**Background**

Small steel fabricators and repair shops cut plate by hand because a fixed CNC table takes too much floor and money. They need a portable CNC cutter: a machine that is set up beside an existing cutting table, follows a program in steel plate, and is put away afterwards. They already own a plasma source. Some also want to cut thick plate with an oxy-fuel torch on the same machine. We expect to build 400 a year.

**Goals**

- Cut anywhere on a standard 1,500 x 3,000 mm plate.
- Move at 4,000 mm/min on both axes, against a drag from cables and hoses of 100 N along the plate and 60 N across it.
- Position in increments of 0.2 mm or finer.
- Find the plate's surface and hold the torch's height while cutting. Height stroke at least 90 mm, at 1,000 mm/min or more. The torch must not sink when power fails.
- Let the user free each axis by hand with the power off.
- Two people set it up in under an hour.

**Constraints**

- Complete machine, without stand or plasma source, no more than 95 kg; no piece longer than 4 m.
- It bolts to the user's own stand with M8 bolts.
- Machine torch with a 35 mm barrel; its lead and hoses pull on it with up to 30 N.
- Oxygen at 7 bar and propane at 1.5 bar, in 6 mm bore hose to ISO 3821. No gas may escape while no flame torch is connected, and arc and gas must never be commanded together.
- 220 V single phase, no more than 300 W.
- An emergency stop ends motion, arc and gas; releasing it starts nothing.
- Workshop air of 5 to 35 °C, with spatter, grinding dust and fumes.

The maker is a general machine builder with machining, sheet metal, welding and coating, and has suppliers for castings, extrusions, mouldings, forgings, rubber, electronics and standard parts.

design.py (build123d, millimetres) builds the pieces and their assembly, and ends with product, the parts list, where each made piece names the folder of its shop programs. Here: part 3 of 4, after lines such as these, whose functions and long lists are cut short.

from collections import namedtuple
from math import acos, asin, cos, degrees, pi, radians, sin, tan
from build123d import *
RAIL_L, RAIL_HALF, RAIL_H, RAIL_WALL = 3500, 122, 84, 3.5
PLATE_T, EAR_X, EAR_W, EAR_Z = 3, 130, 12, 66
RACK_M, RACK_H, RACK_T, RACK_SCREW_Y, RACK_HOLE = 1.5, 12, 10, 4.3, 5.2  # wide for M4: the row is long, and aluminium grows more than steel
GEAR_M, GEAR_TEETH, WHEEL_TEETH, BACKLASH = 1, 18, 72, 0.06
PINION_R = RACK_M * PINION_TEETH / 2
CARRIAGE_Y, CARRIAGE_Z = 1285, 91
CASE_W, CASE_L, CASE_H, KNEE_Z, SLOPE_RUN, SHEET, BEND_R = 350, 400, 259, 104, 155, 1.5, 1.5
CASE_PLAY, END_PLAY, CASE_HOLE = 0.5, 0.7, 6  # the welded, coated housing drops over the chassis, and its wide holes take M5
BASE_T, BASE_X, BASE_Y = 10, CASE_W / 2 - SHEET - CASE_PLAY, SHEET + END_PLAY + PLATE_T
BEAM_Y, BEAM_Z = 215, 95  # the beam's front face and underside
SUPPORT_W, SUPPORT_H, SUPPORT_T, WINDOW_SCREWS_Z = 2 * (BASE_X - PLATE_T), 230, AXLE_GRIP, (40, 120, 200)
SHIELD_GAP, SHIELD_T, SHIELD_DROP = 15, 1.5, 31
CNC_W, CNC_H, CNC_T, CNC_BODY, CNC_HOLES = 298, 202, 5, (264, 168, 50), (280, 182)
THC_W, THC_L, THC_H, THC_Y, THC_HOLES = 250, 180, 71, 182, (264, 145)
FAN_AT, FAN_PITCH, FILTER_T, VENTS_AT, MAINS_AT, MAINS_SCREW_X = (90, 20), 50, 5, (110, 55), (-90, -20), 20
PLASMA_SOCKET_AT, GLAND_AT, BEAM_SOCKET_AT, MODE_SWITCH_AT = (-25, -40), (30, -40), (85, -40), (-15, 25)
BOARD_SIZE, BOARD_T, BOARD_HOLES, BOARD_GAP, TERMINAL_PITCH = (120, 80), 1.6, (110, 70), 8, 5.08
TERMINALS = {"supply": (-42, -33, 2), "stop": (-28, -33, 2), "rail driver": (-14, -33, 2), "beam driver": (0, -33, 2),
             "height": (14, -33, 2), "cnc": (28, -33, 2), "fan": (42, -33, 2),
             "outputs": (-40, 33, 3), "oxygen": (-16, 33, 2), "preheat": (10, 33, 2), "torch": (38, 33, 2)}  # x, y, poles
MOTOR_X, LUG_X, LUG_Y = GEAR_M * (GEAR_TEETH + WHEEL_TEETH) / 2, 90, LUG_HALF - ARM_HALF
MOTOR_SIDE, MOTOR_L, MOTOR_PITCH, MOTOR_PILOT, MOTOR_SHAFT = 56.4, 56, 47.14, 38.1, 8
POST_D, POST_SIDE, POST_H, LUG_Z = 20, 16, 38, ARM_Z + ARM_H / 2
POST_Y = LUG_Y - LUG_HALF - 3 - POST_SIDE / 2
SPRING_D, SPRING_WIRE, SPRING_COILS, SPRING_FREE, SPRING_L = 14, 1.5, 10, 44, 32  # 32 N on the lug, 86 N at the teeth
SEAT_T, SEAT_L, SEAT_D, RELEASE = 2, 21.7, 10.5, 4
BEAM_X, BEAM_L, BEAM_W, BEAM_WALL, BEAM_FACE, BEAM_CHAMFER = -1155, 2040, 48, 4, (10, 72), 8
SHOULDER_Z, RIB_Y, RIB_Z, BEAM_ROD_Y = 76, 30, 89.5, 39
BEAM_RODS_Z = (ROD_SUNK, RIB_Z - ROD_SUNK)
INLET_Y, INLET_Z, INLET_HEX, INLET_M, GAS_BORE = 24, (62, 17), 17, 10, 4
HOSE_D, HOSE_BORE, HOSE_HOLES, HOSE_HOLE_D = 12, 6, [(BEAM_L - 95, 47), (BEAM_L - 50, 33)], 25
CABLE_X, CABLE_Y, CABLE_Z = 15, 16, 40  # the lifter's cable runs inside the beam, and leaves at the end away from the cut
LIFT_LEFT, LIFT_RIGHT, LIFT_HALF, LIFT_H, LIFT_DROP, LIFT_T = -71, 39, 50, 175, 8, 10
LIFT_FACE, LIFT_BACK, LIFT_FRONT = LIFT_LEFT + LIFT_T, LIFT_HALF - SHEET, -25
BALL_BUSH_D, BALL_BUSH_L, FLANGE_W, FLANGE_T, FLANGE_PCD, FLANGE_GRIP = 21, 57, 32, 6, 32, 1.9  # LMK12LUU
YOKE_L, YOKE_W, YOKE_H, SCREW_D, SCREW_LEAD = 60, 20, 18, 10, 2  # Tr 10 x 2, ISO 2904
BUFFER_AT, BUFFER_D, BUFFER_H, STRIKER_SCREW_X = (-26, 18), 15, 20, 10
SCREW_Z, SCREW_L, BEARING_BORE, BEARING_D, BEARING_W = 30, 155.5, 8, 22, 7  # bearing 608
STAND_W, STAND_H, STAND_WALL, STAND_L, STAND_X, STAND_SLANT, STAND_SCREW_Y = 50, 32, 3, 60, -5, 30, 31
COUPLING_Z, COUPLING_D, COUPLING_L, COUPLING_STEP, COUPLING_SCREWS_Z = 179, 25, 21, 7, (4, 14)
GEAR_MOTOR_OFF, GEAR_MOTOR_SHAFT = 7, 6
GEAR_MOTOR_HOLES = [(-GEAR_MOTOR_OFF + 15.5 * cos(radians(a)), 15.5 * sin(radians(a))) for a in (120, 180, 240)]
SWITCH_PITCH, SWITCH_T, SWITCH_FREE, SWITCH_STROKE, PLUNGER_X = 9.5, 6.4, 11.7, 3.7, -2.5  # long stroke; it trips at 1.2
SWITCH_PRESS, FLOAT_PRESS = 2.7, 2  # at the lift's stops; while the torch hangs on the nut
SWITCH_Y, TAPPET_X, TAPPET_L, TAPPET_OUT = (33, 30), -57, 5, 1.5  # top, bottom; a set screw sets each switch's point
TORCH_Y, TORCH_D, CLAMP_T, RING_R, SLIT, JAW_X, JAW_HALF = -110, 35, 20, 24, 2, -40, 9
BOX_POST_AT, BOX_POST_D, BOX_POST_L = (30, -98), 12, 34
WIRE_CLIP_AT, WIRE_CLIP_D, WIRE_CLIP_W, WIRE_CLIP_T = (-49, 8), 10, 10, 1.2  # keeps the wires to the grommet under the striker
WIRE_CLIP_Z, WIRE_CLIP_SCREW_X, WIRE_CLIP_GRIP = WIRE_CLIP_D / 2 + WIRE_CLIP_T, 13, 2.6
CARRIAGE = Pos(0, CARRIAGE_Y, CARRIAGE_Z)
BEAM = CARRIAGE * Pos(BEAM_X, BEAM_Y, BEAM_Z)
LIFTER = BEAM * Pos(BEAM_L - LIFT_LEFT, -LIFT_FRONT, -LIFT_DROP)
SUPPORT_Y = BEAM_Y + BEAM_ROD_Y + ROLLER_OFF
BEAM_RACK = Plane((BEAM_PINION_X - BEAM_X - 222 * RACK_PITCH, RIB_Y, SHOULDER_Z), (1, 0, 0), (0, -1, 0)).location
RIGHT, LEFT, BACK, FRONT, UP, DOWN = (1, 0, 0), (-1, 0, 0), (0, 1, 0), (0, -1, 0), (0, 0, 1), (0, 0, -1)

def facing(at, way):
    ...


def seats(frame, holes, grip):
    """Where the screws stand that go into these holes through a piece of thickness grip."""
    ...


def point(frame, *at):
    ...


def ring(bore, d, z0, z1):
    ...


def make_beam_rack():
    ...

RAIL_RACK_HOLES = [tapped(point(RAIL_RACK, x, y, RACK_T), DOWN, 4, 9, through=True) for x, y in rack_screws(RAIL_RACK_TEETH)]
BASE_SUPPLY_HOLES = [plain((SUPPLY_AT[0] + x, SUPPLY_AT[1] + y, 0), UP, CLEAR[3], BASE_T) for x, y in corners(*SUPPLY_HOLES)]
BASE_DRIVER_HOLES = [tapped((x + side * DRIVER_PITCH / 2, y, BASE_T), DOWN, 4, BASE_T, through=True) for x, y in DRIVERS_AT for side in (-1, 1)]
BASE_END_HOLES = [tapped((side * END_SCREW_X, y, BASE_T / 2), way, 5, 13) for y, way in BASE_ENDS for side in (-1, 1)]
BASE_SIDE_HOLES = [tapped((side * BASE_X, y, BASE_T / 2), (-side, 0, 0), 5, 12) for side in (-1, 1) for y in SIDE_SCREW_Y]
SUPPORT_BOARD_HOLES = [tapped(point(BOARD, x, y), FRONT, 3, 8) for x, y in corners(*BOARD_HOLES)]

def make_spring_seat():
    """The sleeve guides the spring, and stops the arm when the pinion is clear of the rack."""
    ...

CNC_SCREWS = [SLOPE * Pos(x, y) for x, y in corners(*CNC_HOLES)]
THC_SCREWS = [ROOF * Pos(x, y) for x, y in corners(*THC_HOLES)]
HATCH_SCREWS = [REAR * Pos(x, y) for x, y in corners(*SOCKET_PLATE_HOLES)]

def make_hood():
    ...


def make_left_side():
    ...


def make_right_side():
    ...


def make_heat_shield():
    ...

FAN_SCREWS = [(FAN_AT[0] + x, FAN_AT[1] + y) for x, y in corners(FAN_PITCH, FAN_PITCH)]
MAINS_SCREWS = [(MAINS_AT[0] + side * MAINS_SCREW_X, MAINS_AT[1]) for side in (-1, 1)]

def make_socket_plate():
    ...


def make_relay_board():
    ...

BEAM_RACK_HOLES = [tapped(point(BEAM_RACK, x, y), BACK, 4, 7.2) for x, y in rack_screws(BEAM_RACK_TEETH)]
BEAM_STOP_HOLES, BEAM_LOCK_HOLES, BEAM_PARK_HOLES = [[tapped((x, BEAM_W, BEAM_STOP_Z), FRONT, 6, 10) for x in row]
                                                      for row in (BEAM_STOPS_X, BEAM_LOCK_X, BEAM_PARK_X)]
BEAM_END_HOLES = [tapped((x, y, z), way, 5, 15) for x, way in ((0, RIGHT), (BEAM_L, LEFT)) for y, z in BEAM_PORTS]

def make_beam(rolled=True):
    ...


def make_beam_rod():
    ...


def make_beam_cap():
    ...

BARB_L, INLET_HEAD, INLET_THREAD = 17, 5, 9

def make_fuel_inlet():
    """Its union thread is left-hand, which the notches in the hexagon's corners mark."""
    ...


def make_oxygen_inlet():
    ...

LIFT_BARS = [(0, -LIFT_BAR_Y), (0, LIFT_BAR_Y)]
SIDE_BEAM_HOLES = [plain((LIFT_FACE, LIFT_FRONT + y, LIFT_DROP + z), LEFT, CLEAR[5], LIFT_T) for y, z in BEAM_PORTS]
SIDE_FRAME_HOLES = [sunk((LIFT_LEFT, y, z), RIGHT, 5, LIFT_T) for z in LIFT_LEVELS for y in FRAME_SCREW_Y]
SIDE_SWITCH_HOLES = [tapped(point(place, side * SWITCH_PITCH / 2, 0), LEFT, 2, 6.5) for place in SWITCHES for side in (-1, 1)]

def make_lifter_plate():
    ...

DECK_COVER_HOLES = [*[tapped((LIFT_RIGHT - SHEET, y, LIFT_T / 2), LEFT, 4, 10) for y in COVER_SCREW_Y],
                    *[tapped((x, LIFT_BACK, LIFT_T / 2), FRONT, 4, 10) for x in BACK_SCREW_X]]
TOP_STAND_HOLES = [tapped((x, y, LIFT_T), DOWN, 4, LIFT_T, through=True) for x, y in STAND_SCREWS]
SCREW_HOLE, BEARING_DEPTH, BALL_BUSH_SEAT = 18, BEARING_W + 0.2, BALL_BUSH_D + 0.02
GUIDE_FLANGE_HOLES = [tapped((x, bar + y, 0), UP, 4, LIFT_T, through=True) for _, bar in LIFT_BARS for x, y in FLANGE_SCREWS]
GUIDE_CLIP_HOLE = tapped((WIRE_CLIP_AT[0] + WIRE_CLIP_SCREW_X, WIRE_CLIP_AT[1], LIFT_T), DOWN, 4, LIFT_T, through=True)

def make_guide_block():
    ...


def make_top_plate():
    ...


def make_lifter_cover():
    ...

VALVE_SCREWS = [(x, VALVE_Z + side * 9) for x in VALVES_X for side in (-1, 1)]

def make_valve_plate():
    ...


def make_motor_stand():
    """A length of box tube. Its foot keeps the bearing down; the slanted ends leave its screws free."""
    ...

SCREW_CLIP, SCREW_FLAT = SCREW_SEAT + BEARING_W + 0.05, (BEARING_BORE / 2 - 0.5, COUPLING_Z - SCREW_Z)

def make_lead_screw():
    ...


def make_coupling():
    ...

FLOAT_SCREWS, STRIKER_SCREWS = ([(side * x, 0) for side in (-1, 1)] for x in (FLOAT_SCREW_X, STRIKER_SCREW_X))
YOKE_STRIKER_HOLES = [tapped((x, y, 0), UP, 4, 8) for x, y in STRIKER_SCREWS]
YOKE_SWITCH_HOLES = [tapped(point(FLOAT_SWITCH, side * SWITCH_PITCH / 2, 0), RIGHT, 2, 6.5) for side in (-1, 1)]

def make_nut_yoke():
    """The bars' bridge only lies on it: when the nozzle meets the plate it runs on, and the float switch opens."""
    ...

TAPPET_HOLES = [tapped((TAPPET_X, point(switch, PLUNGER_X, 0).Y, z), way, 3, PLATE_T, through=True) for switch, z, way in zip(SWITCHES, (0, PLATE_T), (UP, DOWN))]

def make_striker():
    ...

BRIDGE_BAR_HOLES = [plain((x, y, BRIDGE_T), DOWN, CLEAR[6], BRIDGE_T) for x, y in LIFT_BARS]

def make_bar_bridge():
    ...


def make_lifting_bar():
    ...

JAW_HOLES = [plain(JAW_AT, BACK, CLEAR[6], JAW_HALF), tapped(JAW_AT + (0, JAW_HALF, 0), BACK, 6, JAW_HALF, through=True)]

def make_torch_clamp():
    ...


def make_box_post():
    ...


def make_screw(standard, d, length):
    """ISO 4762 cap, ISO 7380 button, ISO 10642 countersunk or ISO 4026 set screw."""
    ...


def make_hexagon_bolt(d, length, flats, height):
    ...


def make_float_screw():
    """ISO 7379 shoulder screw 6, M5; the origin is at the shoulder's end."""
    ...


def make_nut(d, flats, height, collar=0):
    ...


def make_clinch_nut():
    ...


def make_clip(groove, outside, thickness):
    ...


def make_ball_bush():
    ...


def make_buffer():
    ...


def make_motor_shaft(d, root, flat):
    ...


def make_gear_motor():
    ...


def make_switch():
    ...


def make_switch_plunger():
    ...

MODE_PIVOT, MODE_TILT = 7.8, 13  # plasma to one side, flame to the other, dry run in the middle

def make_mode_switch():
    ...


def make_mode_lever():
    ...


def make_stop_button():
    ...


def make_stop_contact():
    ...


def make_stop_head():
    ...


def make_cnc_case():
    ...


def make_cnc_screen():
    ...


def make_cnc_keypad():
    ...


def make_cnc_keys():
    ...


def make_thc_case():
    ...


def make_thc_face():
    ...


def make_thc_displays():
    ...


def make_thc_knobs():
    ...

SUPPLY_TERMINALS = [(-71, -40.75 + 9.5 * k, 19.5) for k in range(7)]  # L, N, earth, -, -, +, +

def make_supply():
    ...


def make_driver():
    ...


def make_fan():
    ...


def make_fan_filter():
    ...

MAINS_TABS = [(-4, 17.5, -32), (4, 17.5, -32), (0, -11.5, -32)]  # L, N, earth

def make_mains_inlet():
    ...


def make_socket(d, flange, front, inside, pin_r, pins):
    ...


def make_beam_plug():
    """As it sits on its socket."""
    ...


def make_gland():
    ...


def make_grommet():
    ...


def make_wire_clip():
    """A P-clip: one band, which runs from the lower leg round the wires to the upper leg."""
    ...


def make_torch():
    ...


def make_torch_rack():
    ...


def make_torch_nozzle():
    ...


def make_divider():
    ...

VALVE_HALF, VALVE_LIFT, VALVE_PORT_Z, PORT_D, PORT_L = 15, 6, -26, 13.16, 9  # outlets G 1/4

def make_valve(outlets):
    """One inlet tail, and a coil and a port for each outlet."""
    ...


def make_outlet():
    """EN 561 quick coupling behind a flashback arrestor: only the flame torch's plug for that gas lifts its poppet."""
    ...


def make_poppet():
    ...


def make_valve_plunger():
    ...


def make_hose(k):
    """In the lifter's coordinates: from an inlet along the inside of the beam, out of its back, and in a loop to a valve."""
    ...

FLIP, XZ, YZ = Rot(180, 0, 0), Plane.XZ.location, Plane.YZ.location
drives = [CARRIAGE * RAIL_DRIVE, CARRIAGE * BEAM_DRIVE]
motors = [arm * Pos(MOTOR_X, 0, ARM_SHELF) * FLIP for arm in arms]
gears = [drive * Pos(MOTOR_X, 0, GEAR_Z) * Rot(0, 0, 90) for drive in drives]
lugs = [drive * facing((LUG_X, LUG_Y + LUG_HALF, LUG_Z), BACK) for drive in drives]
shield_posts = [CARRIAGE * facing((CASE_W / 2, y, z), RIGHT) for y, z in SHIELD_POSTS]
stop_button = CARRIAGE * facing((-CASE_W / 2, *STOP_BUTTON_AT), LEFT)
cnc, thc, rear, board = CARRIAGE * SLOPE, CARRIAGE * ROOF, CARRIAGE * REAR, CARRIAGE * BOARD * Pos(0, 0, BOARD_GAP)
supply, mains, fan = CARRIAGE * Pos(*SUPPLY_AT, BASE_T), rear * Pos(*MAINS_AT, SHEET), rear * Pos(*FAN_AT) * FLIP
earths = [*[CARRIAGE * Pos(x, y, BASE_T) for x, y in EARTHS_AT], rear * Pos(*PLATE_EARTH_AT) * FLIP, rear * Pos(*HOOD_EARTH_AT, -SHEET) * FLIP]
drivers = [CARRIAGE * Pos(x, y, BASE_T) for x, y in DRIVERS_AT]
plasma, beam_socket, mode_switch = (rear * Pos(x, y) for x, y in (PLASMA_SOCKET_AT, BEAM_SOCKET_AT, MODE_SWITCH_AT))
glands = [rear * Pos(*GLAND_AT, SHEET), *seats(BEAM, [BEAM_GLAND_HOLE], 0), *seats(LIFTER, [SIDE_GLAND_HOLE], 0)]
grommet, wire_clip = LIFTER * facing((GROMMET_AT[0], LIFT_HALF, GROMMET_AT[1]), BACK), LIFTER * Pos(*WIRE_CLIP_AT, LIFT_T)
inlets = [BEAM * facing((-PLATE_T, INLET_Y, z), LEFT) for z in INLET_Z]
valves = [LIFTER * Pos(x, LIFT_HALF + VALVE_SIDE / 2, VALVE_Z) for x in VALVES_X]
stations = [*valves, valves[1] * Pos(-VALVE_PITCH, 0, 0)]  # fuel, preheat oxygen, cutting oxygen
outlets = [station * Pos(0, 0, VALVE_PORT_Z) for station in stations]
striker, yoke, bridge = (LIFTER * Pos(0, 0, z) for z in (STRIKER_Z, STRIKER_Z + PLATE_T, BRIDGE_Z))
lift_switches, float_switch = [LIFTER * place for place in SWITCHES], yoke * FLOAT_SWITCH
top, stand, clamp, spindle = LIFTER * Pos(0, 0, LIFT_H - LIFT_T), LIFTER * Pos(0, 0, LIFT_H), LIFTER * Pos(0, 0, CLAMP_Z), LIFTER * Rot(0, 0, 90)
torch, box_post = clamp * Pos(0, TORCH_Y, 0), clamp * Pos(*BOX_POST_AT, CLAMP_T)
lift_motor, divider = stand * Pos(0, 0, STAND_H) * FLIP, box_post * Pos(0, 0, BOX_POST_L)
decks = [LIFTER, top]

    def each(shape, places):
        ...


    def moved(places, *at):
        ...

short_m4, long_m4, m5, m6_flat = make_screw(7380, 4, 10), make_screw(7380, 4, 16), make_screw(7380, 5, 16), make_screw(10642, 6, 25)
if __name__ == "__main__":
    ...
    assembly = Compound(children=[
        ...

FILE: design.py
        *each(make_spring_seat(), [lug * Pos(0, 0, SPRING_L + SEAT_T) * FLIP for lug in lugs]),  # Spring seat
        *each(make_hexagon_bolt(6, 80, 10, 4), moved(lugs, 0, 0, SPRING_L + SEAT_T)),  # Adjusting screw
        *each(make_nut(6, 10, 5.2), [drive * facing((LUG_X, POST_Y - POST_SIDE / 2, LUG_Z), FRONT) for drive in drives]),  # Adjusting lock nut

        CARRIAGE * make_hood(),  # Hood-1

        CARRIAGE * Pos(-CASE_W / 2, 0, 0) * YZ * make_left_side(),  # Left side-1
        CARRIAGE * Pos(CASE_W / 2 - SHEET, 0, 0) * YZ * make_right_side(),  # Right side-1
        *each(m5, seats(CARRIAGE, BASE_END_HOLES, BASE_Y)),  # Hood screw
        *each(make_screw(7380, 5, 12), seats(CARRIAGE, BASE_SIDE_HOLES, CASE_PLAY + SHEET)),  # Side screw

        *each(make_clinch_nut(), [CARRIAGE * place * Pos(0, 0, -SHEET) * FLIP for place in CNC_SCREWS + THC_SCREWS + HATCH_SCREWS]),  # Clinch nut
        *each(short_m4, [CARRIAGE * place for place in moved(CNC_SCREWS, 0, 0, CNC_T) + moved(THC_SCREWS + HATCH_SCREWS, 0, 0, SHEET)]),  # Panel screw
        CARRIAGE * Pos(CASE_W / 2 + SHIELD_GAP, 0, 0) * YZ * make_heat_shield(),  # Heat shield-1
        *each(make_nut(6, 10, SHIELD_GAP), shield_posts),  # Shield standoff
        *each(make_screw(7380, 6, 8), [post * Pos(0, 0, -SHEET) * FLIP for post in shield_posts] + moved(shield_posts, 0, 0, SHIELD_GAP + SHIELD_T)),  # Shield screw
        stop_button * make_stop_button(),  # Stop button-1
        stop_button * make_stop_head(),  # Stop head-1
        stop_button * ring(22, 29, -SHEET - 6, -SHEET),  # Stop nut-1
        stop_button * make_stop_contact(),  # Stop contact-1
        cnc * make_cnc_case(),  # CNC case-1
        cnc * make_cnc_screen(),  # CNC screen-1
        cnc * make_cnc_keypad(),  # CNC keypad-1
        cnc * make_cnc_keys(),  # CNC keys-1
        thc * make_thc_case(),  # Height controller-1
        thc * make_thc_face(),  # Height controller face-1
        thc * make_thc_displays(),  # Height controller displays-1
        thc * make_thc_knobs(),  # Height controller knobs-1

        supply * make_supply(),  # Power supply-1
        *each(make_screw(4762, 3, 12), seats(CARRIAGE, BASE_SUPPLY_HOLES, 0)),  # Supply screw
        *each(make_driver(), drivers),  # Stepper driver
        *each(short_m4, seats(CARRIAGE, BASE_DRIVER_HOLES, 4)),  # Driver screw
        *each(ring(4.3, 8, 0, 0.5), earths),  # Earth washer
        *each(ring(4.3, 9, 0, 0.8), moved(earths, 0, 0, 0.5)),  # Earth ring terminal
        *each(short_m4, moved(earths[:4], 0, 0, 1.3) + [stud * Pos(0, 0, -SHEET) * FLIP for stud in earths[4:]]),  # Earth screw
        *each(make_nut(4, 7, 3.2), moved(earths[4:], 0, 0, 1.3)),  # Earth nut
        board * make_relay_board(),  # Relay board-1
        *each(ring(3.2, 6, 0, BOARD_GAP), seats(CARRIAGE, SUPPORT_BOARD_HOLES, 0)),  # Board spacer
        *each(make_screw(7380, 3, 16), seats(CARRIAGE, SUPPORT_BOARD_HOLES, BOARD_GAP + BOARD_T)),  # Board screw
        rear * make_socket_plate(),  # Socket plate-1
        fan * make_fan(),  # Fan-1
        rear * Pos(*FAN_AT, SHEET) * make_fan_filter(),  # Fan filter-1
        rear * Pos(*FAN_AT, SHEET) * ring(0, 57, 0, FILTER_T - 1),  # Filter mat-1
        *each(long_m4, [rear * Pos(x, y, SHEET + FILTER_T) for x, y in FAN_SCREWS]),  # Fan screw
        *each(make_nut(4, 7, 3.2, 1.8), [rear * Pos(x, y, -4) * FLIP for x, y in FAN_SCREWS]),  # Fan nut
        mains * make_mains_inlet(),  # Mains inlet-1
        *each(make_screw(10642, 3, 10), [rear * Pos(x, y, SHEET + 3) for x, y in MAINS_SCREWS]),  # Mains screw
        *each(make_nut(3, 5.5, 2.4, 1.6), [rear * Pos(x, y) * FLIP for x, y in MAINS_SCREWS]),  # Mains nut
        plasma * make_socket(16, 19, 11.5, 13.2, 3.8, 4),  # Plasma socket-1
        plasma * Pos(0, 0, SHEET) * make_nut(16, 18, 2),  # Plasma socket nut-1
        beam_socket * make_socket(20, 24, 13, 17, 5.5, 12),  # Beam socket-1
        beam_socket * Pos(0, 0, SHEET) * make_nut(20, 23, 2),  # Beam socket nut-1
        beam_socket * make_beam_plug(),  # Beam plug-1
        mode_switch * make_mode_switch(),  # Mode switch-1
        mode_switch * Pos(0, 0, MODE_PIVOT) * make_mode_lever(),  # Mode switch lever-1
        mode_switch * Pos(0, 0, SHEET) * make_nut(12, 14, 2.5),  # Mode switch nut-1
        *each(make_gland(), glands),  # Cable gland
        glands[0] * Pos(0, 0, -SHEET) * FLIP * make_nut(16, 19, 2.8),  # Gland nut-1

        BEAM * make_beam(),  # Beam-1
        *each(make_beam_rod(), [BEAM * facing((0, BEAM_ROD_Y, z), RIGHT) for z in BEAM_RODS_Z]),  # Beam rod
        BEAM * BEAM_RACK * make_beam_rack(),  # Beam rack-1
        *each(long_m4, seats(BEAM, BEAM_RACK_HOLES, RACK_T)),  # Beam rack screw
        *each(make_screw(4762, 6, 8), seats(BEAM, BEAM_STOP_HOLES, 0)),  # Beam stop screw
        *each(make_screw(4762, 6, 8), seats(BEAM, BEAM_PARK_HOLES, 0)),  # Beam lock screw
        BEAM * Pos(-PLATE_T, 0, 0) * YZ * make_beam_cap(),  # Beam cap-1
        *each(m5, seats(BEAM, BEAM_END_HOLES[:4], PLATE_T)),  # Beam cap screw
        inlets[0] * make_fuel_inlet(),  # Fuel inlet-1
        inlets[1] * make_oxygen_inlet(),  # Oxygen inlet-1
        *each(make_nut(INLET_M, 14, 3), [inlet * Pos(0, 0, -PLATE_T) * FLIP for inlet in inlets]),  # Inlet nut
        LIFTER * make_hose(0),  # Fuel hose-1
        LIFTER * make_hose(1),  # Oxygen hose-1
        *each(ring(HOSE_D - 1, HOSE_D + 0.4, -3, 3), moved(inlets, 0, 0, -INLET_THREAD - 7) + moved(valves, 0, 0, VALVE_HALF + 7)),  # Hose clip

        LIFTER * make_lifter_plate(),  # Lifter plate-1
        *each(make_screw(4762, 5, 20), seats(LIFTER, SIDE_BEAM_HOLES, 0)),  # Lifter screw
        LIFTER * make_guide_block(),  # Guide block-1
        top * make_top_plate(),  # Top plate-1
        *each(make_screw(10642, 5, 20), seats(LIFTER, SIDE_FRAME_HOLES, 0)),  # Lifter frame screw
        *each(make_switch(), lift_switches),  # Limit switch
        *each(make_switch_plunger(), lift_switches),  # Limit switch plunger
        float_switch * make_switch(),  # Float switch-1
        float_switch * Pos(0, -FLOAT_PRESS, 0) * make_switch_plunger(),  # Float switch plunger-1
        *each(make_screw(4762, 2, 12), seats(LIFTER, SIDE_SWITCH_HOLES, SWITCH_T) + seats(yoke, YOKE_SWITCH_HOLES, SWITCH_T)),  # Switch screw
        *each(make_ball_bush(), [LIFTER * Pos(x, y) for x, y in LIFT_BARS]),  # Ball bush
        *each(make_screw(4762, 4, 10), seats(LIFTER, GUIDE_FLANGE_HOLES, FLANGE_GRIP)),  # Ball bush screw
        LIFTER * Pos(*BUFFER_AT, LIFT_T) * make_buffer(),  # Lift buffer-1
        wire_clip * make_wire_clip(),  # Wire clip-1
        seats(LIFTER, [GUIDE_CLIP_HOLE], WIRE_CLIP_GRIP)[0] * short_m4,  # Wire clip screw-1
        *each(make_lifting_bar(), [clamp * Pos(x, y, CLAMP_T) for x, y in LIFT_BARS]),  # Lifting bar
        striker * make_striker(),  # Striker-1
        *each(short_m4, seats(yoke, YOKE_STRIKER_HOLES, PLATE_T)),  # Striker screw
        *each(make_screw(4026, 3, TAPPET_L), seats(striker, TAPPET_HOLES, TAPPET_L - TAPPET_OUT - PLATE_T)),  # Tappet
        yoke * make_nut_yoke(),  # Nut yoke-1
        bridge * make_bar_bridge(),  # Bar bridge-1
        *each(make_float_screw(), [bridge * Pos(x, y) * FLIP for x, y in FLOAT_SCREWS]),  # Float screw
        *each(make_screw(7380, 6, 16), seats(bridge, BRIDGE_BAR_HOLES, 0)),  # Bridge screw
        *each(make_screw(7380, 6, 30), [clamp * Pos(x, y) * FLIP for x, y in (*LIFT_BARS, BOX_POST_AT)]),  # Bar screw
        spindle * Pos(0, 0, SCREW_Z) * make_lead_screw(),  # Lead screw-1
        stand * Pos(0, 0, -BEARING_DEPTH) * ring(BEARING_BORE, 12.5, 0, BEARING_W),  # Bearing inner ring-1
        stand * Pos(0, 0, -BEARING_DEPTH) * ring(13, BEARING_D, 0, BEARING_W),  # Bearing outer ring-1
        spindle * Pos(0, 0, SCREW_Z + SCREW_CLIP) * make_clip(6, 12, 0.7),  # Screw clip-1
        stand * make_motor_stand(),  # Motor stand-1
        *each(short_m4, seats(top, TOP_STAND_HOLES, STAND_WALL)),  # Stand screw
        lift_motor * make_gear_motor(),  # Lift motor-1
        lift_motor * Rot(0, 0, -90) * make_motor_shaft(GEAR_MOTOR_SHAFT, -5.9, 12),  # Lift motor shaft-1
        *each(make_screw(4762, 3, 6), [lift_motor * Pos(x, y, STAND_WALL) for x, y in GEAR_MOTOR_HOLES]),  # Lift motor screw
        spindle * Pos(0, 0, COUPLING_Z) * make_coupling(),  # Coupling-1
        *each(make_screw(4026, 4, 8), [spindle * facing((d / 2 - 0.5 + 8, 0, COUPLING_Z + z), RIGHT)
                                       for d, z in zip((BEARING_BORE, GEAR_MOTOR_SHAFT), COUPLING_SCREWS_Z)]),  # Coupling set screw
        LIFTER * make_lifter_cover(),  # Lifter cover-1
        LIFTER * Pos(0, LIFT_HALF, 0) * XZ * make_valve_plate(),  # Valve plate-1
        grommet * make_grommet(),  # Grommet-1
        *each(short_m4, [seat for holes in (DECK_COVER_HOLES[:2], DECK_COVER_HOLES[2:]) for deck in decks for seat in seats(deck, holes, SHEET)]),  # Cover screw
        valves[0] * make_valve(1),  # Solenoid valve-1
        valves[0] * make_valve_plunger(),  # Valve plunger-1
        valves[1] * make_valve(2),  # Twin valve-1
        *each(make_valve_plunger(), stations[1:]),  # Twin valve plunger
        outlets[0] * make_outlet(),  # Fuel outlet-1
        outlets[0] * make_poppet(),  # Fuel poppet-1
        *each(make_outlet(), outlets[1:]),  # Oxygen outlet
        *each(make_poppet(), outlets[1:]),  # Oxygen poppet
        *each(make_screw(7380, 4, 8), [LIFTER * facing((x, LIFT_BACK, z), FRONT) for x, z in VALVE_SCREWS]),  # Valve screw
        clamp * make_torch_clamp(),  # Torch clamp-1
        seats(clamp, JAW_HOLES[:1], 0)[0] * make_screw(4762, 6, 20),  # Clamp screw-1
        torch * make_torch(),  # Torch-1
        torch * make_torch_rack(),  # Torch rack-1
        torch * make_torch_nozzle(),  # Torch nozzle-1
        box_post * make_box_post(),  # Box post-1
        divider * make_divider(),  # Voltage divider-1
    ])

    def n(name, first, last=None):
        """Copies by number: n("Roller", 3) is the first three, n("Roller", 5, 8) the fifth to the eighth."""
        return [f"{name}-{k}" for k in (range(first, last + 1) if last else range(1, first + 1))]

    def put(copies, way=UP, travel=35, **more):
        return {"put": [copies] if isinstance(copies, str) else copies, "from": list(way), "travel": travel, **more}

    def group(name, steps, way, travel, **more):
        return [{"group": name, "steps": steps}, put("@" + name, way, travel, **more)]

    def thread(male, d, pitch, z0, z1, frame=Pos()):
        return {"male": male, "d": d, "pitch": pitch, "from": point(frame, 0, 0, z0), "to": point(frame, 0, 0, z1)}

    def hinge(name, on, frame, **more):
        return {"name": name, "type": "hinge", "on": on, "moves": name, "at": frame.position, "axis": frame.z_axis.direction, **more}

    def slide(name, on, moves, frame, axis, span, **more):
        return {"name": name, "type": "slide", "on": on, "moves": moves, "at": frame.position, "axis": axis, "range": list(span), **more}

    def axle_steps(first, way, copies):
        return [put(n("Roller spacer", first, first + 3), way), *[put([f"Roller hub-{k}", f"Roller-{k}"], way) for k in range(first, first + 4)], put(copies, way, 60),
                put(n("Axle washer", first, first + 3), -Vector(way)), put(n("Axle nut", first, first + 3), -Vector(way))]

    def drive_steps(k, side, pinion):
        out, away, along = (point(drives[k - 1], *axis) - drives[k - 1].position for axis in (UP, BACK, RIGHT))
        radial = point(gears[k - 1], 1, 0, 0) - gears[k - 1].position
        arm = [put(f"Drive arm-{k}"), put(f"Bush-{3 * k - 2}", -out), put(n("Bush", 3 * k - 1, 3 * k), out), put(n("Dowel", 2 * k - 1, 2 * k), -out),
               *group(f"{side} output", [put(f"Outrigger-{k}"), put(f"Neck bush-{k}", -out), put(pinion, -out, 70), put(f"Key-{k}", along),
                                         put(f"Gear wheel-{k}", out, 50), put(f"Thrust washer-{k}", out, 40)], -out, 50),
               put(f"Outrigger screw-{k}", out, 40), put(f"Drive clip-{k}", along, 16),
               *group(f"{side} motor", [put([f"Stepper motor-{k}", f"Stepper shaft-{k}"]), put(f"Motor gear-{k}", -out), put(f"Gear set screw-{k}", radial)], out, 45),
               put(n("Motor screw", 4 * k - 3, 4 * k), out, 65)]
        return [*group(f"{side} drive", arm, out, 100), put(f"Drive clip-{k + 2}", along, 16), put(f"Mesh spring-{k}", away), put(f"Spring seat-{k}", away),
                put(f"Adjusting screw-{k}", away, 82), put(f"Adjusting lock nut-{k}", -away, 8)]

    def stud_steps(k):
        return [put(f"Earth screw-{k}", BACK), put(f"Earth washer-{k}", FRONT), put(f"Earth ring terminal-{k}", FRONT), put(f"Earth nut-{k - 4}", FRONT)]

    def wiper_steps(*sides):
        return [put([f"{name}-{k}" for k in pair], way) for name in ("Rod wiper", "Wiper washer", "Wiper screw") for pair, way in sides]

    def copies_in(steps):
        return [copy for step in steps for copy in (copies_in(step["steps"]) if "steps" in step else step["put"]) if copy[0] != "@"]

    normal = cnc.z_axis.direction

    rail_steps = [put("Rail-1"), put(n("Rail rod", 2), FRONT, RAIL_L), put("Rail rack-1"),
                  put(n("Rail rack screw", len(RAIL_RACK_HOLES))), put("End plate-1", FRONT), put(n("End plate screw", 4), FRONT)]
    chassis = [put("Base plate-1"), put(n("Roller bar", 2), DOWN), put(n("Frame screw", 4)), put("Beam support-1"), put(n("Frame screw", 5, 8), DOWN),
               put("Edge grommet-1", BACK),
               *axle_steps(1, DOWN, n("Eccentric axle", 4)), *axle_steps(5, FRONT, n("Axle", 2) + n("Eccentric axle", 5, 6)),
               put(["Pivot post-1", "Spring post-1"]), put(n("Frame screw", 9, 10), DOWN),
               put(["Pivot post-2", "Spring post-2"], BACK), put(n("Frame screw", 11, 12), FRONT), put("Power supply-1"), put(n("Supply screw", 4), DOWN),
               *wiper_steps(((1, 4), FRONT), ((2, 3), BACK))]
    housing = [put("Hood-1"), put(n("Clinch nut", 4), -normal, 10), put(n("Clinch nut", 5, 8), DOWN, 10), put(n("Clinch nut", 9, 12), FRONT, 10),
               put("Left side-1", LEFT), put("Right side-1", RIGHT),  # TIG welded along the hood's edges, then coated
               *stud_steps(6),
               put(["Stop button-1", "Stop head-1"], LEFT), put("Stop nut-1", RIGHT), put("Stop contact-1", RIGHT),
               put(n("Shield standoff", 5), RIGHT), put(n("Shield screw", 5), LEFT),
               put(["CNC case-1", "CNC screen-1", "CNC keypad-1", "CNC keys-1"], normal, 60), put(n("Panel screw", 4), normal),
               put([f"Height controller{part}-1" for part in ("", " face", " displays", " knobs")]), put(n("Panel screw", 5, 8))]
    sockets = [put("Socket plate-1"), put("Fan-1", FRONT), put(["Fan filter-1", "Filter mat-1"], BACK), put(n("Fan screw", 4), BACK), put(n("Fan nut", 4), FRONT),
               put("Mains inlet-1", BACK), put(n("Mains screw", 2), BACK), put(n("Mains nut", 2), FRONT),
               put(["Plasma socket-1", "Beam socket-1"], FRONT), put(["Mode switch-1", "Mode switch lever-1"], FRONT),
               put(["Plasma socket nut-1", "Beam socket nut-1", "Mode switch nut-1"], BACK), put("Cable gland-1", BACK), put("Gland nut-1", FRONT), *stud_steps(5)]
    carriage_steps = [*group("chassis", chassis, BACK, RAIL_L - CARRIAGE_Y), *drive_steps(1, "rail", "Rail pinion-1"), *drive_steps(2, "beam", "Beam pinion-1"),
                      put(n("Stepper driver", 2)), put(n("Driver screw", 4)), *[put(n(f"Earth {name}", 4)) for name in ("washer", "ring terminal", "screw")],
                      put(n("Board spacer", 4), BACK), put("Relay board-1", BACK), put(n("Board screw", 4), BACK),
                      put("Rail wiper-1", FRONT), put(n("Rail wiper screw", 2), FRONT), put("Rail wiper-2", BACK), put(n("Rail wiper screw", 3, 4), BACK),
                      put("Window plate-1", LEFT), put(n("Window screw", 3), LEFT), put("Window plate-2", RIGHT), put(n("Window screw", 4, 6), RIGHT)]
    # with the beam in and the chassis still open, the eccentrics and springs are set and the beam is squared to the rail
    closing_steps = [*wiper_steps(((5, 6), LEFT), ((7, 8), RIGHT)),
                     *group("housing", housing, UP, 270), put(n("Hood screw", 2), FRONT), put(n("Hood screw", 3, 4), BACK),
                     put(n("Side screw", 3), LEFT), put(n("Side screw", 4, 6), RIGHT), put("Heat shield-1", UP, 270), put(n("Shield screw", 6, 10), RIGHT),
                     *group("sockets", sockets, BACK, 50), put(n("Panel screw", 9, 12), BACK), put("Beam plug-1", BACK)]
    nut = [put("Nut yoke-1"), put("Striker-1", DOWN), put(n("Striker screw", 2), DOWN), put("Tappet-1", DOWN), put("Tappet-2"),
           put(["Float switch-1", "Float switch plunger-1"], LEFT), put(n("Switch screw", 5, 6), LEFT), put("Bar bridge-1"), put(n("Float screw", 2), DOWN, 40)]
    lifter = [put("Lifter plate-1"), put("Cable gland-3", LEFT),
              *[put([f"Limit switch-{k}", f"Limit switch plunger-{k}"], RIGHT) for k in (1, 2)], put(n("Switch screw", 4), RIGHT),
              *group("guide", [put("Guide block-1"), put(n("Ball bush", 2), DOWN, 60), put(n("Ball bush screw", 8), DOWN),
                               put(n("Lifting bar", 2), UP, 70), *group("nut", nut, UP, 35), put(n("Bridge screw", 2))], RIGHT, 60),
              put(n("Lifter frame screw", 2), LEFT),
              *group("spindle", [put("Top plate-1"), put(["Bearing inner ring-1", "Bearing outer ring-1"]), put("Lead screw-1", DOWN),
                                 put("Screw clip-1", BACK, 12)], UP, 150), put(n("Lifter frame screw", 3, 4), LEFT),
              *group("lift motor", [put("Motor stand-1"), put("Coupling-1", FRONT, 55), put(["Lift motor-1", "Lift motor shaft-1"]),
                                    put(n("Lift motor screw", 3), DOWN, 40)], UP, 35), put(n("Coupling set screw", 2), BACK),
              put(n("Stand screw", 2))]  # last: the stand floats on them until the coupling has centred the motor
    beam_steps = [*group("beam", [put("Beam-1"), put(n("Beam rod", 2), LEFT, BEAM_L), put("Beam rack-1"),
                                  put(n("Beam rack screw", len(BEAM_RACK_HOLES)), FRONT)], LEFT, 1100),
                  # the drive's arm is held back by hand while the rack passes its pinion
                  put(n("Beam stop screw", 2), BACK), put(n("Beam lock screw", 2), BACK), put("Cable gland-2", BACK),
                  # the cable is drawn through the beam, and the lifter's gland is tightened on it, before the lifter closes the beam's end
                  *group("lifter", lifter, RIGHT, 35), put(n("Lifter screw", 4), RIGHT, 22),
                  put("Lift buffer-1"), put("Wire clip-1"), put("Wire clip screw-1"),  # only now: they stand in the way of the key for those screws
                  put("Torch clamp-1", DOWN), put(n("Bar screw", 2), DOWN),
                  put("Lifter cover-1", FRONT, 110), put(n("Cover screw", 4), RIGHT),
                  *group("valves", [put(["Solenoid valve-1", "Valve plunger-1"]), put(["Fuel outlet-1", "Fuel poppet-1"], DOWN), put("Valve plate-1", FRONT),
                                    *group("oxygen", [put(["Twin valve-1", *n("Twin valve plunger", 2)]),
                                                      *[put([f"Oxygen outlet-{k}", f"Oxygen poppet-{k}"], DOWN) for k in (1, 2)]], BACK, 35),
                                    put(n("Valve screw", 4), FRONT), put("Grommet-1", BACK)], BACK, 35), put(n("Cover screw", 5, 8), BACK),
                  {"put": ["Fuel hose-1", "Oxygen hose-1"], "in_place": "threaded"}, {"put": n("Hose clip", 4), "in_place": "threaded"},
                  # the clips are slid on open and pinched on the barbs, the inlets' two outside the beam, into which they go with the cap
                  *group("cap", [put("Beam cap-1"), put(["Fuel inlet-1", "Oxygen inlet-1"], LEFT), put(n("Inlet nut", 2), RIGHT)], LEFT, 35), put(n("Beam cap screw", 4), LEFT),
                  put("Box post-1"), put("Bar screw-3", DOWN), put("Voltage divider-1"),
                  put(["Torch-1", "Torch rack-1", "Torch nozzle-1"], UP, 200), put("Clamp screw-1", FRONT)]

    GASES = ("fuel", "preheat oxygen", "cutting oxygen")
    moving = {"nut": ["Nut yoke-1", "Striker-1", *n("Striker screw", 2), *n("Tappet", 2), "Float switch-1", *n("Switch screw", 5, 6)],
              "slide": [*n("Lifting bar", 2), *n("Bar screw", 3), "Bar bridge-1", *n("Bridge screw", 2), *n("Float screw", 2),
                        "Torch clamp-1", "Clamp screw-1", "Torch-1", "Torch rack-1", "Torch nozzle-1", "Box post-1", "Voltage divider-1"],
              "float switch": ["Float switch plunger-1"], "mode switch": ["Mode switch lever-1"],
              **{f"{gas} valve": [copy] for gas, copy in zip(GASES, ["Valve plunger-1", *n("Twin valve plunger", 2)])},
              **{f"{gas} outlet": [copy] for gas, copy in zip(GASES, ["Fuel poppet-1", *n("Oxygen poppet", 2)])},
              "lift motor": ["Lead screw-1", "Bearing inner ring-1", "Screw clip-1", "Coupling-1", *n("Coupling set screw", 2), "Lift motor shaft-1"],
              "stop head": ["Stop head-1"], **{f"roller {k}": [f"Roller-{k}"] for k in range(1, 9)}}
    for k, side, end in ((1, "rail", "top"), (2, "beam", "bottom")):
        moving |= {f"{side} arm": [f"Drive arm-{k}", *n("Bush", 3 * k - 2, 3 * k), f"Stepper motor-{k}", *n("Motor screw", 4 * k - 3, 4 * k),
                                   f"Outrigger-{k}", f"Neck bush-{k}", f"Outrigger screw-{k}", *n("Dowel", 2 * k - 1, 2 * k)],
                   f"{side} motor": [f"Stepper shaft-{k}", f"Motor gear-{k}", f"Gear set screw-{k}"],
                   f"{side} output": [f"{side.title()} pinion-1", f"Key-{k}", f"Gear wheel-{k}", f"Thrust washer-{k}", f"Drive clip-{k}"],
                   f"{end} switch": [f"Limit switch plunger-{k}"]}
    bodies = {name: [copy for copy in copies_in(steps) if not any(copy in body for body in moving.values())]
              for name, steps in (("rail", rail_steps), ("carriage", carriage_steps + closing_steps), ("beam", beam_steps))} | moving

    REDUCTION, FEED = GEAR_TEETH / WHEEL_TEETH, radians(PINION_R)  # mm for a degree of the pinion
    TRAVEL_RANGE = (PLATE_T - BASE_Y - CARRIAGE_Y, RAIL_L - CARRIAGE_Y - CASE_L + BASE_Y - PLATE_T)
    PER_MM, LIFT_PER_MM = 1 / (REDUCTION * FEED), -360 / SCREW_LEAD  # degrees of a motor

    def lead(frame, at, way, body="carriage"):
        return [body, point(frame, *at), point(frame, *way) - frame.position]

    def pole(name, k):
        x, y, poles = TERMINALS[name]
        return lead(board, (x + (k - (poles - 1) / 2) * TERMINAL_PITCH, y, BOARD_T + 2), BACK if y > 0 else FRONT)

    def wire(colour, *through, d=2.2):
        """The last terminal is entered against the way that it faces."""
        *before, (body, at, way) = through
        return {"d": d, "finish": f"{colour} rubber", "through": [*before, [body, at, -way]]}

    def pair(route):
        return [wire(colour, *route(k)) for k, colour in enumerate(("red", "black"))]

    def window(k, way=FRONT, z=66):
        """Square through the beam support, well inside its rubber edging."""
        return [lead(CARRIAGE, (48 + 4 * k, SUPPORT_Y + y, z), way) for y in (-4, SUPPORT_T + 4)[::way[1]]]

    def on_driver(k, x):
        return lead(drivers[k], (x, 42, 30), UP)

    def on_cnc(x):
        return lead(cnc, (x, -60, -CNC_BODY[2]), DOWN)

    def cores(k, x=0, body="carriage"):
        """The inner mouth of a gland, where its cable's sheath ends and the cores part."""
        return lead(glands[k], (x, 0, -8), DOWN, body)

    def sheath(k, body="carriage"):
        return lead(glands[k], (0, 0, 8), UP, body)

    def in_lifter(frame, at, way):
        return lead(frame, at, way, "beam")

    def out_of_lifter(k):
        return [cores(2, 4 * k - 2, "beam"), in_lifter(LIFTER, (4 * k - 51, -8, 32), DOWN),
                *[in_lifter(wire_clip, (4 * k - 2, side * WIRE_CLIP_W / 2, WIRE_CLIP_Z), BACK) for side in (-1, 1)], in_lifter(grommet, (4 * k - 2, 0, -1), UP)]

    def clear_of_striker(k):
        return [in_lifter(LIFTER, (-54, 3 * k, 100), UP), in_lifter(LIFTER, (-48, 12 + 3 * k, 153), BACK)]

    def on_socket(pin):
        return lead(beam_socket * Rot(0, 0, 30 * pin), (5.5, 0, -12), DOWN)

    def on_mode(x, row):
        return lead(mode_switch, (9.5 * x, 5.25 * row, -28), DOWN)

    lugs_of_earth = [lead(stud * Rot(0, 0, turn), (4, 0, 0.9), (1, 0, 1)) for stud, turn in zip(earths, (180, -45, -45, -90, 180, 90))]
    cables = [  # all but the divider's lead to the torch
        *[wire(colour, lead(mains, MAINS_TABS[k], DOWN), lead(supply, SUPPLY_TERMINALS[k], UP)) for k, colour in enumerate(("brown", "blue"))],  # fuse T 3.15 A
        *[wire("green", lug, *way, d=3) for lug, way in zip(lugs_of_earth, (  # 1.5 mm2, which the ring terminals grip
            [lugs_of_earth[5]], [lugs_of_earth[4]], [lead(mains, MAINS_TABS[2], DOWN)], [lead(supply, (-85, -10, 40), (1, -1, 0)), lead(supply, SUPPLY_TERMINALS[2], UP)]))],
        *pair(lambda k: [lead(supply, SUPPLY_TERMINALS[5 - k], UP), pole("supply", k)]),
        *pair(lambda k: [pole("fan", k), lead(board, (40 + 4 * k, -60, 40), UP), lead(fan, (3 * k, 30, 20), BACK)]),
        *pair(lambda k: [pole("torch", k), lead(board, (38 + 3 * k, 42, 40), UP), lead(plasma, (3.8 - 7.6 * k, 0, -12), DOWN)]),
        *pair(lambda k: [lead(plasma, (0, 3.8 - 7.6 * k, -12), DOWN), cores(0, 4 * k - 2)]),  # both sides of the source's floating arc-good contact
        *pair(lambda k: [pole("stop", k), *window(k), lead(CARRIAGE, (40 + 4 * k, BEAM_Y - 20, 100), UP), lead(stop_button, (0, 26 * k - 13, -47), DOWN)]),
        *pair(lambda k: [pole("cnc", k), *window(2 + k), on_cnc(100 + 5 * k)]),
        *pair(lambda k: [pole("rail driver", k), *window(4 + k), lead(drivers[0], (35 + 5 * k, 75, 56), FRONT), on_driver(0, 35 + 5 * k)]),
        *pair(lambda k: [pole("beam driver", k), *window(6 + k), on_driver(1, 35 + 5 * k)]),
        *pair(lambda k: [pole("height", k), cores(0, 4 * k - 2)]),
        # the mode switch gives the CNC's cut output to the arc or to the cutting oxygen, and passes its preheat output at "flame" only
        *[wire("yellow", on_mode(0, row), *window(9 + row), on_cnc(65 + 5 * row)) for row in (-1, 1)],
        *[wire("yellow", on_mode(*tab), pole("outputs", k)) for k, tab in enumerate(((1, -1), (-1, 1), (-1, -1)))],
        wire("grey", on_cnc(25), on_driver(0, -30), d=5),  # step and direction, screened: no bend is under 25
        wire("grey", on_cnc(40), lead(drivers[1], (-30, -5, 68), BACK), on_driver(1, -30), d=5),
        wire("grey", on_cnc(-30), *window(12, BACK, 74), cores(0), d=5),  # seven cores: auto, up, down and seek to the height controller, at pierce height and arc good from it, and their common
        wire("black", on_driver(0, 10), lead(drivers[0], (-30, 30, 68), (-3, -1, 0)), lead(drivers[0], (-100, 14, 69), LEFT),
             lead(motors[0], (MOTOR_SIDE / 2, 0, -45), RIGHT, "rail arm"), d=5),  # four cores
        wire("black", on_driver(1, 10), *window(6, BACK, 76), lead(motors[1], (0, MOTOR_SIDE / 2, -45), BACK, "beam arm"), d=5),
        *[core for first, gas in ((0, "oxygen"), (2, "preheat")) for core in pair(lambda k: [pole(gas, k), lead(board, (TERMINALS[gas][0] + 3 * k - 3, 47, 30), UP), on_socket(first + k)])],
        *[wire("grey", cores(0), on_socket(pin), d=1.5) for pin in range(4, 12)],  # lift motor 2, three switches and their common 4, divided arc voltage 2
        wire("black", sheath(0), lead(rear, (GLAND_AT[0], 20, 60), BACK), lead(rear, (GLAND_AT[0], 100, 40), (0, 2, -1)), lead(thc, (-35, THC_L / 2, 20), BACK), d=8),
        wire("black", lead(beam_socket, (0, 0, 30), UP), lead(CARRIAGE, (-CASE_W / 2 - 25, CASE_L + 60, 45), LEFT), lead(BEAM, (CABLE_X, 140, 0), FRONT, "beam"),
             sheath(1, "beam"), d=8),
        wire("black", cores(1, 0, "beam"), *[lead(BEAM, (x, 8, CABLE_Z), RIGHT, "beam") for x in (100, BEAM_L - 70)], sheath(2, "beam"), d=8),
        *pair(lambda k: [*out_of_lifter(k), *[in_lifter(LIFTER, (3 * k - 12, LIFT_HALF + 5, LIFT_H + z), UP) for z in (-60, 10)],  # outside the valve plate
                         in_lifter(LIFTER, (3 * k - 7, 21 - 22 * k, LIFT_H + 101), FRONT), in_lifter(lift_motor, (-GEAR_MOTOR_OFF, 22 * k - 11, -58.8), DOWN)]),
        *[core for switch, top_one in zip(lift_switches, (True, False))
          for core in pair(lambda k: [cores(2, 4 * k - 2, "beam"), *clear_of_striker(k) * top_one, in_lifter(switch, (16 * k - 8, -5, 4.8), UP)])],
        *pair(lambda k: [cores(2, 4 * k - 2, "beam"), in_lifter(LIFTER, (-46, -24 - 3 * k, 85), UP), lead(float_switch, (16 * k - 8, -5, 4.8), UP, "nut")]),
        *[core for valve in stations for core in pair(lambda k: [*out_of_lifter(k), in_lifter(valve, (4 * k - 14, 54, 0), RIGHT), in_lifter(valve, (4 * k - 2, 42, 0), BACK)])],
        *pair(lambda k: [*out_of_lifter(k), in_lifter(LIFTER, (-10, LIFT_HALF - 1, -14 - 3 * k), RIGHT), in_lifter(LIFTER, (LIFT_RIGHT + 12, 20, -6 - 3 * k), FRONT),
                         lead(divider, (16 + 4 * k, 16, 20), BACK, "slide")]),
        # two high-voltage cores, electrode and work, which run on in the torch lead's sleeve to the source: the raw arc voltage never enters the carriage
        wire("black", lead(divider, (4, 0, 86), UP, "slide"), lead(clamp, (54, TORCH_Y + 12, 200), UP, "slide"), lead(torch, (17, 4, 262), (1, 0, -1), "slide"), d=7)]

    made = [  # material, finish, pieces
        ("aluminium 6063-T6", "aluminium", ["Rail", "Beam", "Motor stand"]),
        ("aluminium 6061-T6", "aluminium", ["Base plate", "Roller bar", "Beam support", "Drive arm", "Outrigger", "Spring post", "Top plate", "Guide block", "Torch clamp"]),
        ("aluminium 6061-T6", "black paint", ["Lifter plate"]),
        ("hardened shaft steel", "ground steel", ["Rail rod", "Beam rod"]), ("hardened shaft steel", "chrome", ["Lifting bar"]),
        ("steel C45", "blackened steel", ["Rail rack", "Beam rack", "Rail pinion", "Beam pinion", "Axle", "Eccentric axle", "Lead screw"]),
        ("alloy steel 42CrMo4", "blackened steel", ["Motor gear", "Gear wheel"]),
        ("free-cutting steel 11SMnPb30", "blackened steel", ["Roller spacer", "Pivot post", "Spring seat", "Coupling", "Box post"]),
        ("mild steel S235", "black paint", ["End plate", "Rail wiper", "Beam cap"]), ("mild steel S235", "zinc steel", ["Striker", "Bar bridge", "Window plate"]),
        ("steel DC01", "#1c24f0 paint", ["Hood", "Left side", "Right side", "Socket plate"]), ("steel DC01", "black paint", ["Lifter cover", "Valve plate"]),
        ("stainless steel 304", "stainless steel", ["Heat shield"]), ("rubber NBR", "black rubber", ["Rod wiper"]), ("brass C360", "brass", ["Fuel inlet", "Oxygen inlet"]),
        ("phosphor bronze", "bronze", ["Nut yoke"]), ("spring steel", "blackened steel", ["Mesh spring"]), ("FR4", "green", ["Relay board"])]
    standard = {  # set screws, tappets, and the screws of frame, racks, motors, outriggers and bars go in with medium thread lock
        "ISO4762 M2x12": ["Switch screw"], "ISO4762 M3x6": ["Lift motor screw"], "ISO4762 M3x12": ["Supply screw"], "ISO4762 M4x12": ["Motor screw"],
        "ISO4762 M5x16": ["End plate screw"], "ISO4762 M5x20": ["Lifter screw"], "ISO4762 M6x8": ["Beam stop screw", "Beam lock screw"], "ISO4762 M6x20": ["Clamp screw"],
        "ISO4762 M6x35": ["Outrigger screw"], "ISO2338 4x20": ["Dowel"],
        "ISO4762 M4x10": ["Ball bush screw"], "ISO4017 M6x80": ["Adjusting screw"], "ISO7380 M3x16": ["Board screw"], "ISO7380 M4x8": ["Valve screw"],
        "ISO7380 M4x10": ["Wiper screw", "Panel screw", "Driver screw", "Earth screw", "Stand screw", "Cover screw", "Striker screw", "Wire clip screw"],
        "ISO7380 M4x16": ["Rail rack screw", "Beam rack screw", "Fan screw"], "ISO7380 M5x12": ["Side screw", "Window screw"], "ISO7380 M5x16": ["Hood screw", "Beam cap screw"],
        "ISO7380 M6x8": ["Shield screw"], "ISO7380 M6x16": ["Bridge screw"], "ISO7380 M6x30": ["Bar screw"],
        "ISO10642 M3x10": ["Rail wiper screw", "Mains screw"], "ISO10642 M5x20": ["Lifter frame screw"], "ISO10642 M6x25": ["Frame screw"],
        "ISO4026 M3x4": ["Gear set screw"], "ISO4026 M3x5": ["Tappet"], "ISO4026 M4x8": ["Coupling set screw"], "ISO4032 M4": ["Earth nut"], "ISO4032 M6": ["Adjusting lock nut"],
        "ISO10511 M3": ["Mains nut"], "ISO10511 M4": ["Fan nut"], "ISO7089 M4": ["Wiper washer"],
        "ISO7040 M10": ["Axle nut"], "ISO7089 M10": ["Axle washer"], "CLINCH M4": ["Clinch nut"], "DIN6799 9": ["Drive clip"], "DIN6799 6": ["Screw clip"],
        "BEARING 608": ["Bearing inner ring", "Bearing outer ring"], "GLAND M16": ["Cable gland"]}
    units = {  # piece, material, finish, grams
        "track roller with sealed ball bearing, 12 x 35 x 15.9, grooved for a 10 mm rod": [("Roller hub", "bearing steel", "steel", 19), ("Roller", "bearing steel", "steel", 66)],
        "flanged sintered bush 12 x 18 x 12, flange 24 x 3": [("Bush", "sintered bronze SINT-A50, oil-soaked", "bronze", 15)],
        "plain sintered bush ISO 2795, 15 x 21 x 15, outside s7": [("Neck bush", "sintered bronze SINT-A50, oil-soaked", "bronze", 17)],
        "ptfe washer M12, 13 x 24 x 2.5": [("Thrust washer", "PTFE", "white plastic", 1.8)],
        "rubber edge grommet strip, U-channel for 15 mm plate, cut to 370": [("Edge grommet", "rubber EPDM", "black rubber", 18)],
        "linear ball bush 12 x 21 x 57, long, square flange, lip seals, 657 N": [("Ball bush", "bearing steel", "ground steel", 110)],
        "shoulder screw 6 x 25, M5, ISO 7379, 12.9": [("Float screw", "alloy steel 12.9", "blackened steel", 9.3)],

        "rubber buffer 15 x 20, one stud M4 x 10": [("Lift buffer", "rubber", "black rubber", 7)],
        "parallel key DIN6885 A 4 x 4 x 10, steel C45": [("Key", "steel C45", "steel", 1.2)],
        "stepper motor NEMA 23, 56 long, 1.2 N m, 2.8 A, 8 mm D shaft": [("Stepper motor", "laminated steel", "black paint", 700), ("Stepper shaft", "stainless steel 303", "steel", 10)],
        "brass hexagon pillar M6 x 15, tapped through": [("Shield standoff", "brass", "brass", 7)],
        "latching mushroom stop button 22 mm, 1 NC 10 A": [("Stop button", "pa6", "black plastic", 14), ("Stop head", "pa6", "red plastic", 14),
                                                           ("Stop nut", "pa6", "grey plastic", 2), ("Stop contact", "pa6", "grey plastic", 17)],
        "CNC cutting controller 24 V 10 W, two axes, 7 inch screen": [("CNC case", "steel", "#38383a paint", 2200), ("CNC screen", "pet", "#2a2c2c plastic", 25),
                                                                      ("CNC keypad", "pet", "#7d8796 plastic", 17), ("CNC keys", "pet", "white plastic", 12)],
        "arc voltage torch height controller 24 V 5 W, with H-bridge": [
            ("Height controller", "steel", "#55585c paint", 1700), ("Height controller face", "pc", "#a9adb3 plastic", 18),
            ("Height controller displays", "pc", "#44464a plastic", 2), ("Height controller knobs", "pc", "black plastic", 9)],
        "enclosed power supply 24 V 150 W, 6.5 A, 159 x 97 x 30": [("Power supply", "aluminium", "aluminium", 480)],
        "microstepping driver 24 V, 4.2 A peak, 118 x 75 x 34": [("Stepper driver", "aluminium", "black paint", 230)],
        "toothed lock washer DIN 6797 A 4.3": [("Earth washer", "spring steel", "zinc steel", 0.13)],
        "crimp ring terminal M4, 1.5-2.5 mm2": [("Earth ring terminal", "copper", "tin", 0.4)],
        "round spacer M3 x 8, bore 3.2, outside 6, nylon": [("Board spacer", "pa6", "white plastic", 0.2)],
        "axial fan 60 x 60 x 25, 24 V 2 W, 38 m3/h": [("Fan", "pbt", "black plastic", 55)],

        "IEC appliance inlet with switch and fuse, C14, 10 A, screwed": [("Mains inlet", "pa6", "black plastic", 28)],
        "dust filter 60 x 60, guard with washable open-cell mat": [("Fan filter", "abs", "black plastic", 5), ("Filter mat", "open-cell foam", "black foam", 0.3)],
        "panel lever switch, 12 mm bush, two poles, on-off-on, 10 A": [("Mode switch", "thermoset plastic", "black plastic", 25), ("Mode switch lever", "brass", "chrome", 5.5)],
        "thin panel nut M12x1, hexagon 14, 2.5 thick, brass": [("Mode switch nut", "brass", "nickel", 1.2)],
        "GX aviation connector, 20 mm panel socket, 12 pins, 125 V, 5 A": [("Beam socket", "zinc alloy", "nickel", 18)],
        "GX aviation plug GX20-12, 12 contacts, 8 mm cable, 125 V, 5 A": [("Beam plug", "zinc alloy", "nickel", 32)],
        "thin panel nut M20x1, hexagon 23, 2 thick, brass": [("Beam socket nut", "brass", "nickel", 2.4)],
        "GX aviation connector, 16 mm panel socket, 4 pins, 125 V, 5 A": [("Plasma socket", "zinc alloy", "nickel", 11)],
        "thin panel nut M16x1, hexagon 18, 2 thick, brass": [("Plasma socket nut", "brass", "nickel", 1.4)],
        "thin panel nut M16x1.5, hexagon 19, 2.8 thick, brass": [("Gland nut", "brass", "nickel", 3)],
        "thin panel nut M10x1, hexagon 14, 3 thick, brass": [("Inlet nut", "brass", "nickel", 2.5)],
        "rubber grommet for a 14 mm hole, 14 x 10, 1.5 mm panel": [("Grommet", "rubber", "black rubber", 1.1)],
        "nylon P-clip 10 mm, 10 wide, M4, black": [("Wire clip", "pa6", "black plastic", 0.85)],
        "fuel gas hose ISO 3821, 6 x 12, 20 bar": [("Fuel hose", "rubber NBR", "#e0506a rubber", 280)],
        "oxygen hose ISO 3821, 6 x 12, 20 bar": [("Oxygen hose", "rubber EPDM", "#4a8cc8 rubber", 280)],
        "ear clamp for a 12 mm hose": [("Hose clip", "stainless steel 304", "steel", 1.5)],
        "sealed long-stroke microswitch with pin plunger, 20 x 10 x 6.4, 5 A": [
            (name + part, "pbt", finish, grams) for name in ("Limit switch", "Float switch") for part, finish, grams in (("", "black plastic", 1.6), (" plunger", "red plastic", 0.03))],
        "DC gear motor 24 V 12 W, 37 mm gearbox, 600 rpm, 0.1 N m": [("Lift motor", "steel", "#77797b paint", 170), ("Lift motor shaft", "steel", "steel", 6)],
        "gas solenoid valve 2/2, shut at rest, 24 V 5 W, 16 bar, 6 mm tail to G 1/4": [("Solenoid valve", "brass", "brass", 150), ("Valve plunger", "stainless steel 430", "steel", 6)],
        "twin oxygen solenoid valve 2 x 2/2, shut at rest, 24 V 10 W, 16 bar, 6 mm tail to 2 x G 1/4": [
            ("Twin valve", "brass", "brass", 310), ("Twin valve plunger", "stainless steel 430", "steel", 6)],
        **{f"self-sealing quick coupling EN 561 with flashback arrestor, for {gas.lower()}, G 1/4": [(f"{gas} outlet", "brass", "brass", 85), (f"{gas} poppet", "brass", "brass", 1)]
           for gas in ("Fuel", "Oxygen")},
        "plasma machine torch, 35 mm barrel": [("Torch", "phenolic", "#3c3e42 plastic", 700), ("Torch rack", "brass", "brass", 45), ("Torch nozzle", "copper", "copper", 15)],
        "arc voltage divider 100:1, boxed": [("Voltage divider", "abs", "#e6dcb8 plastic", 120)]}
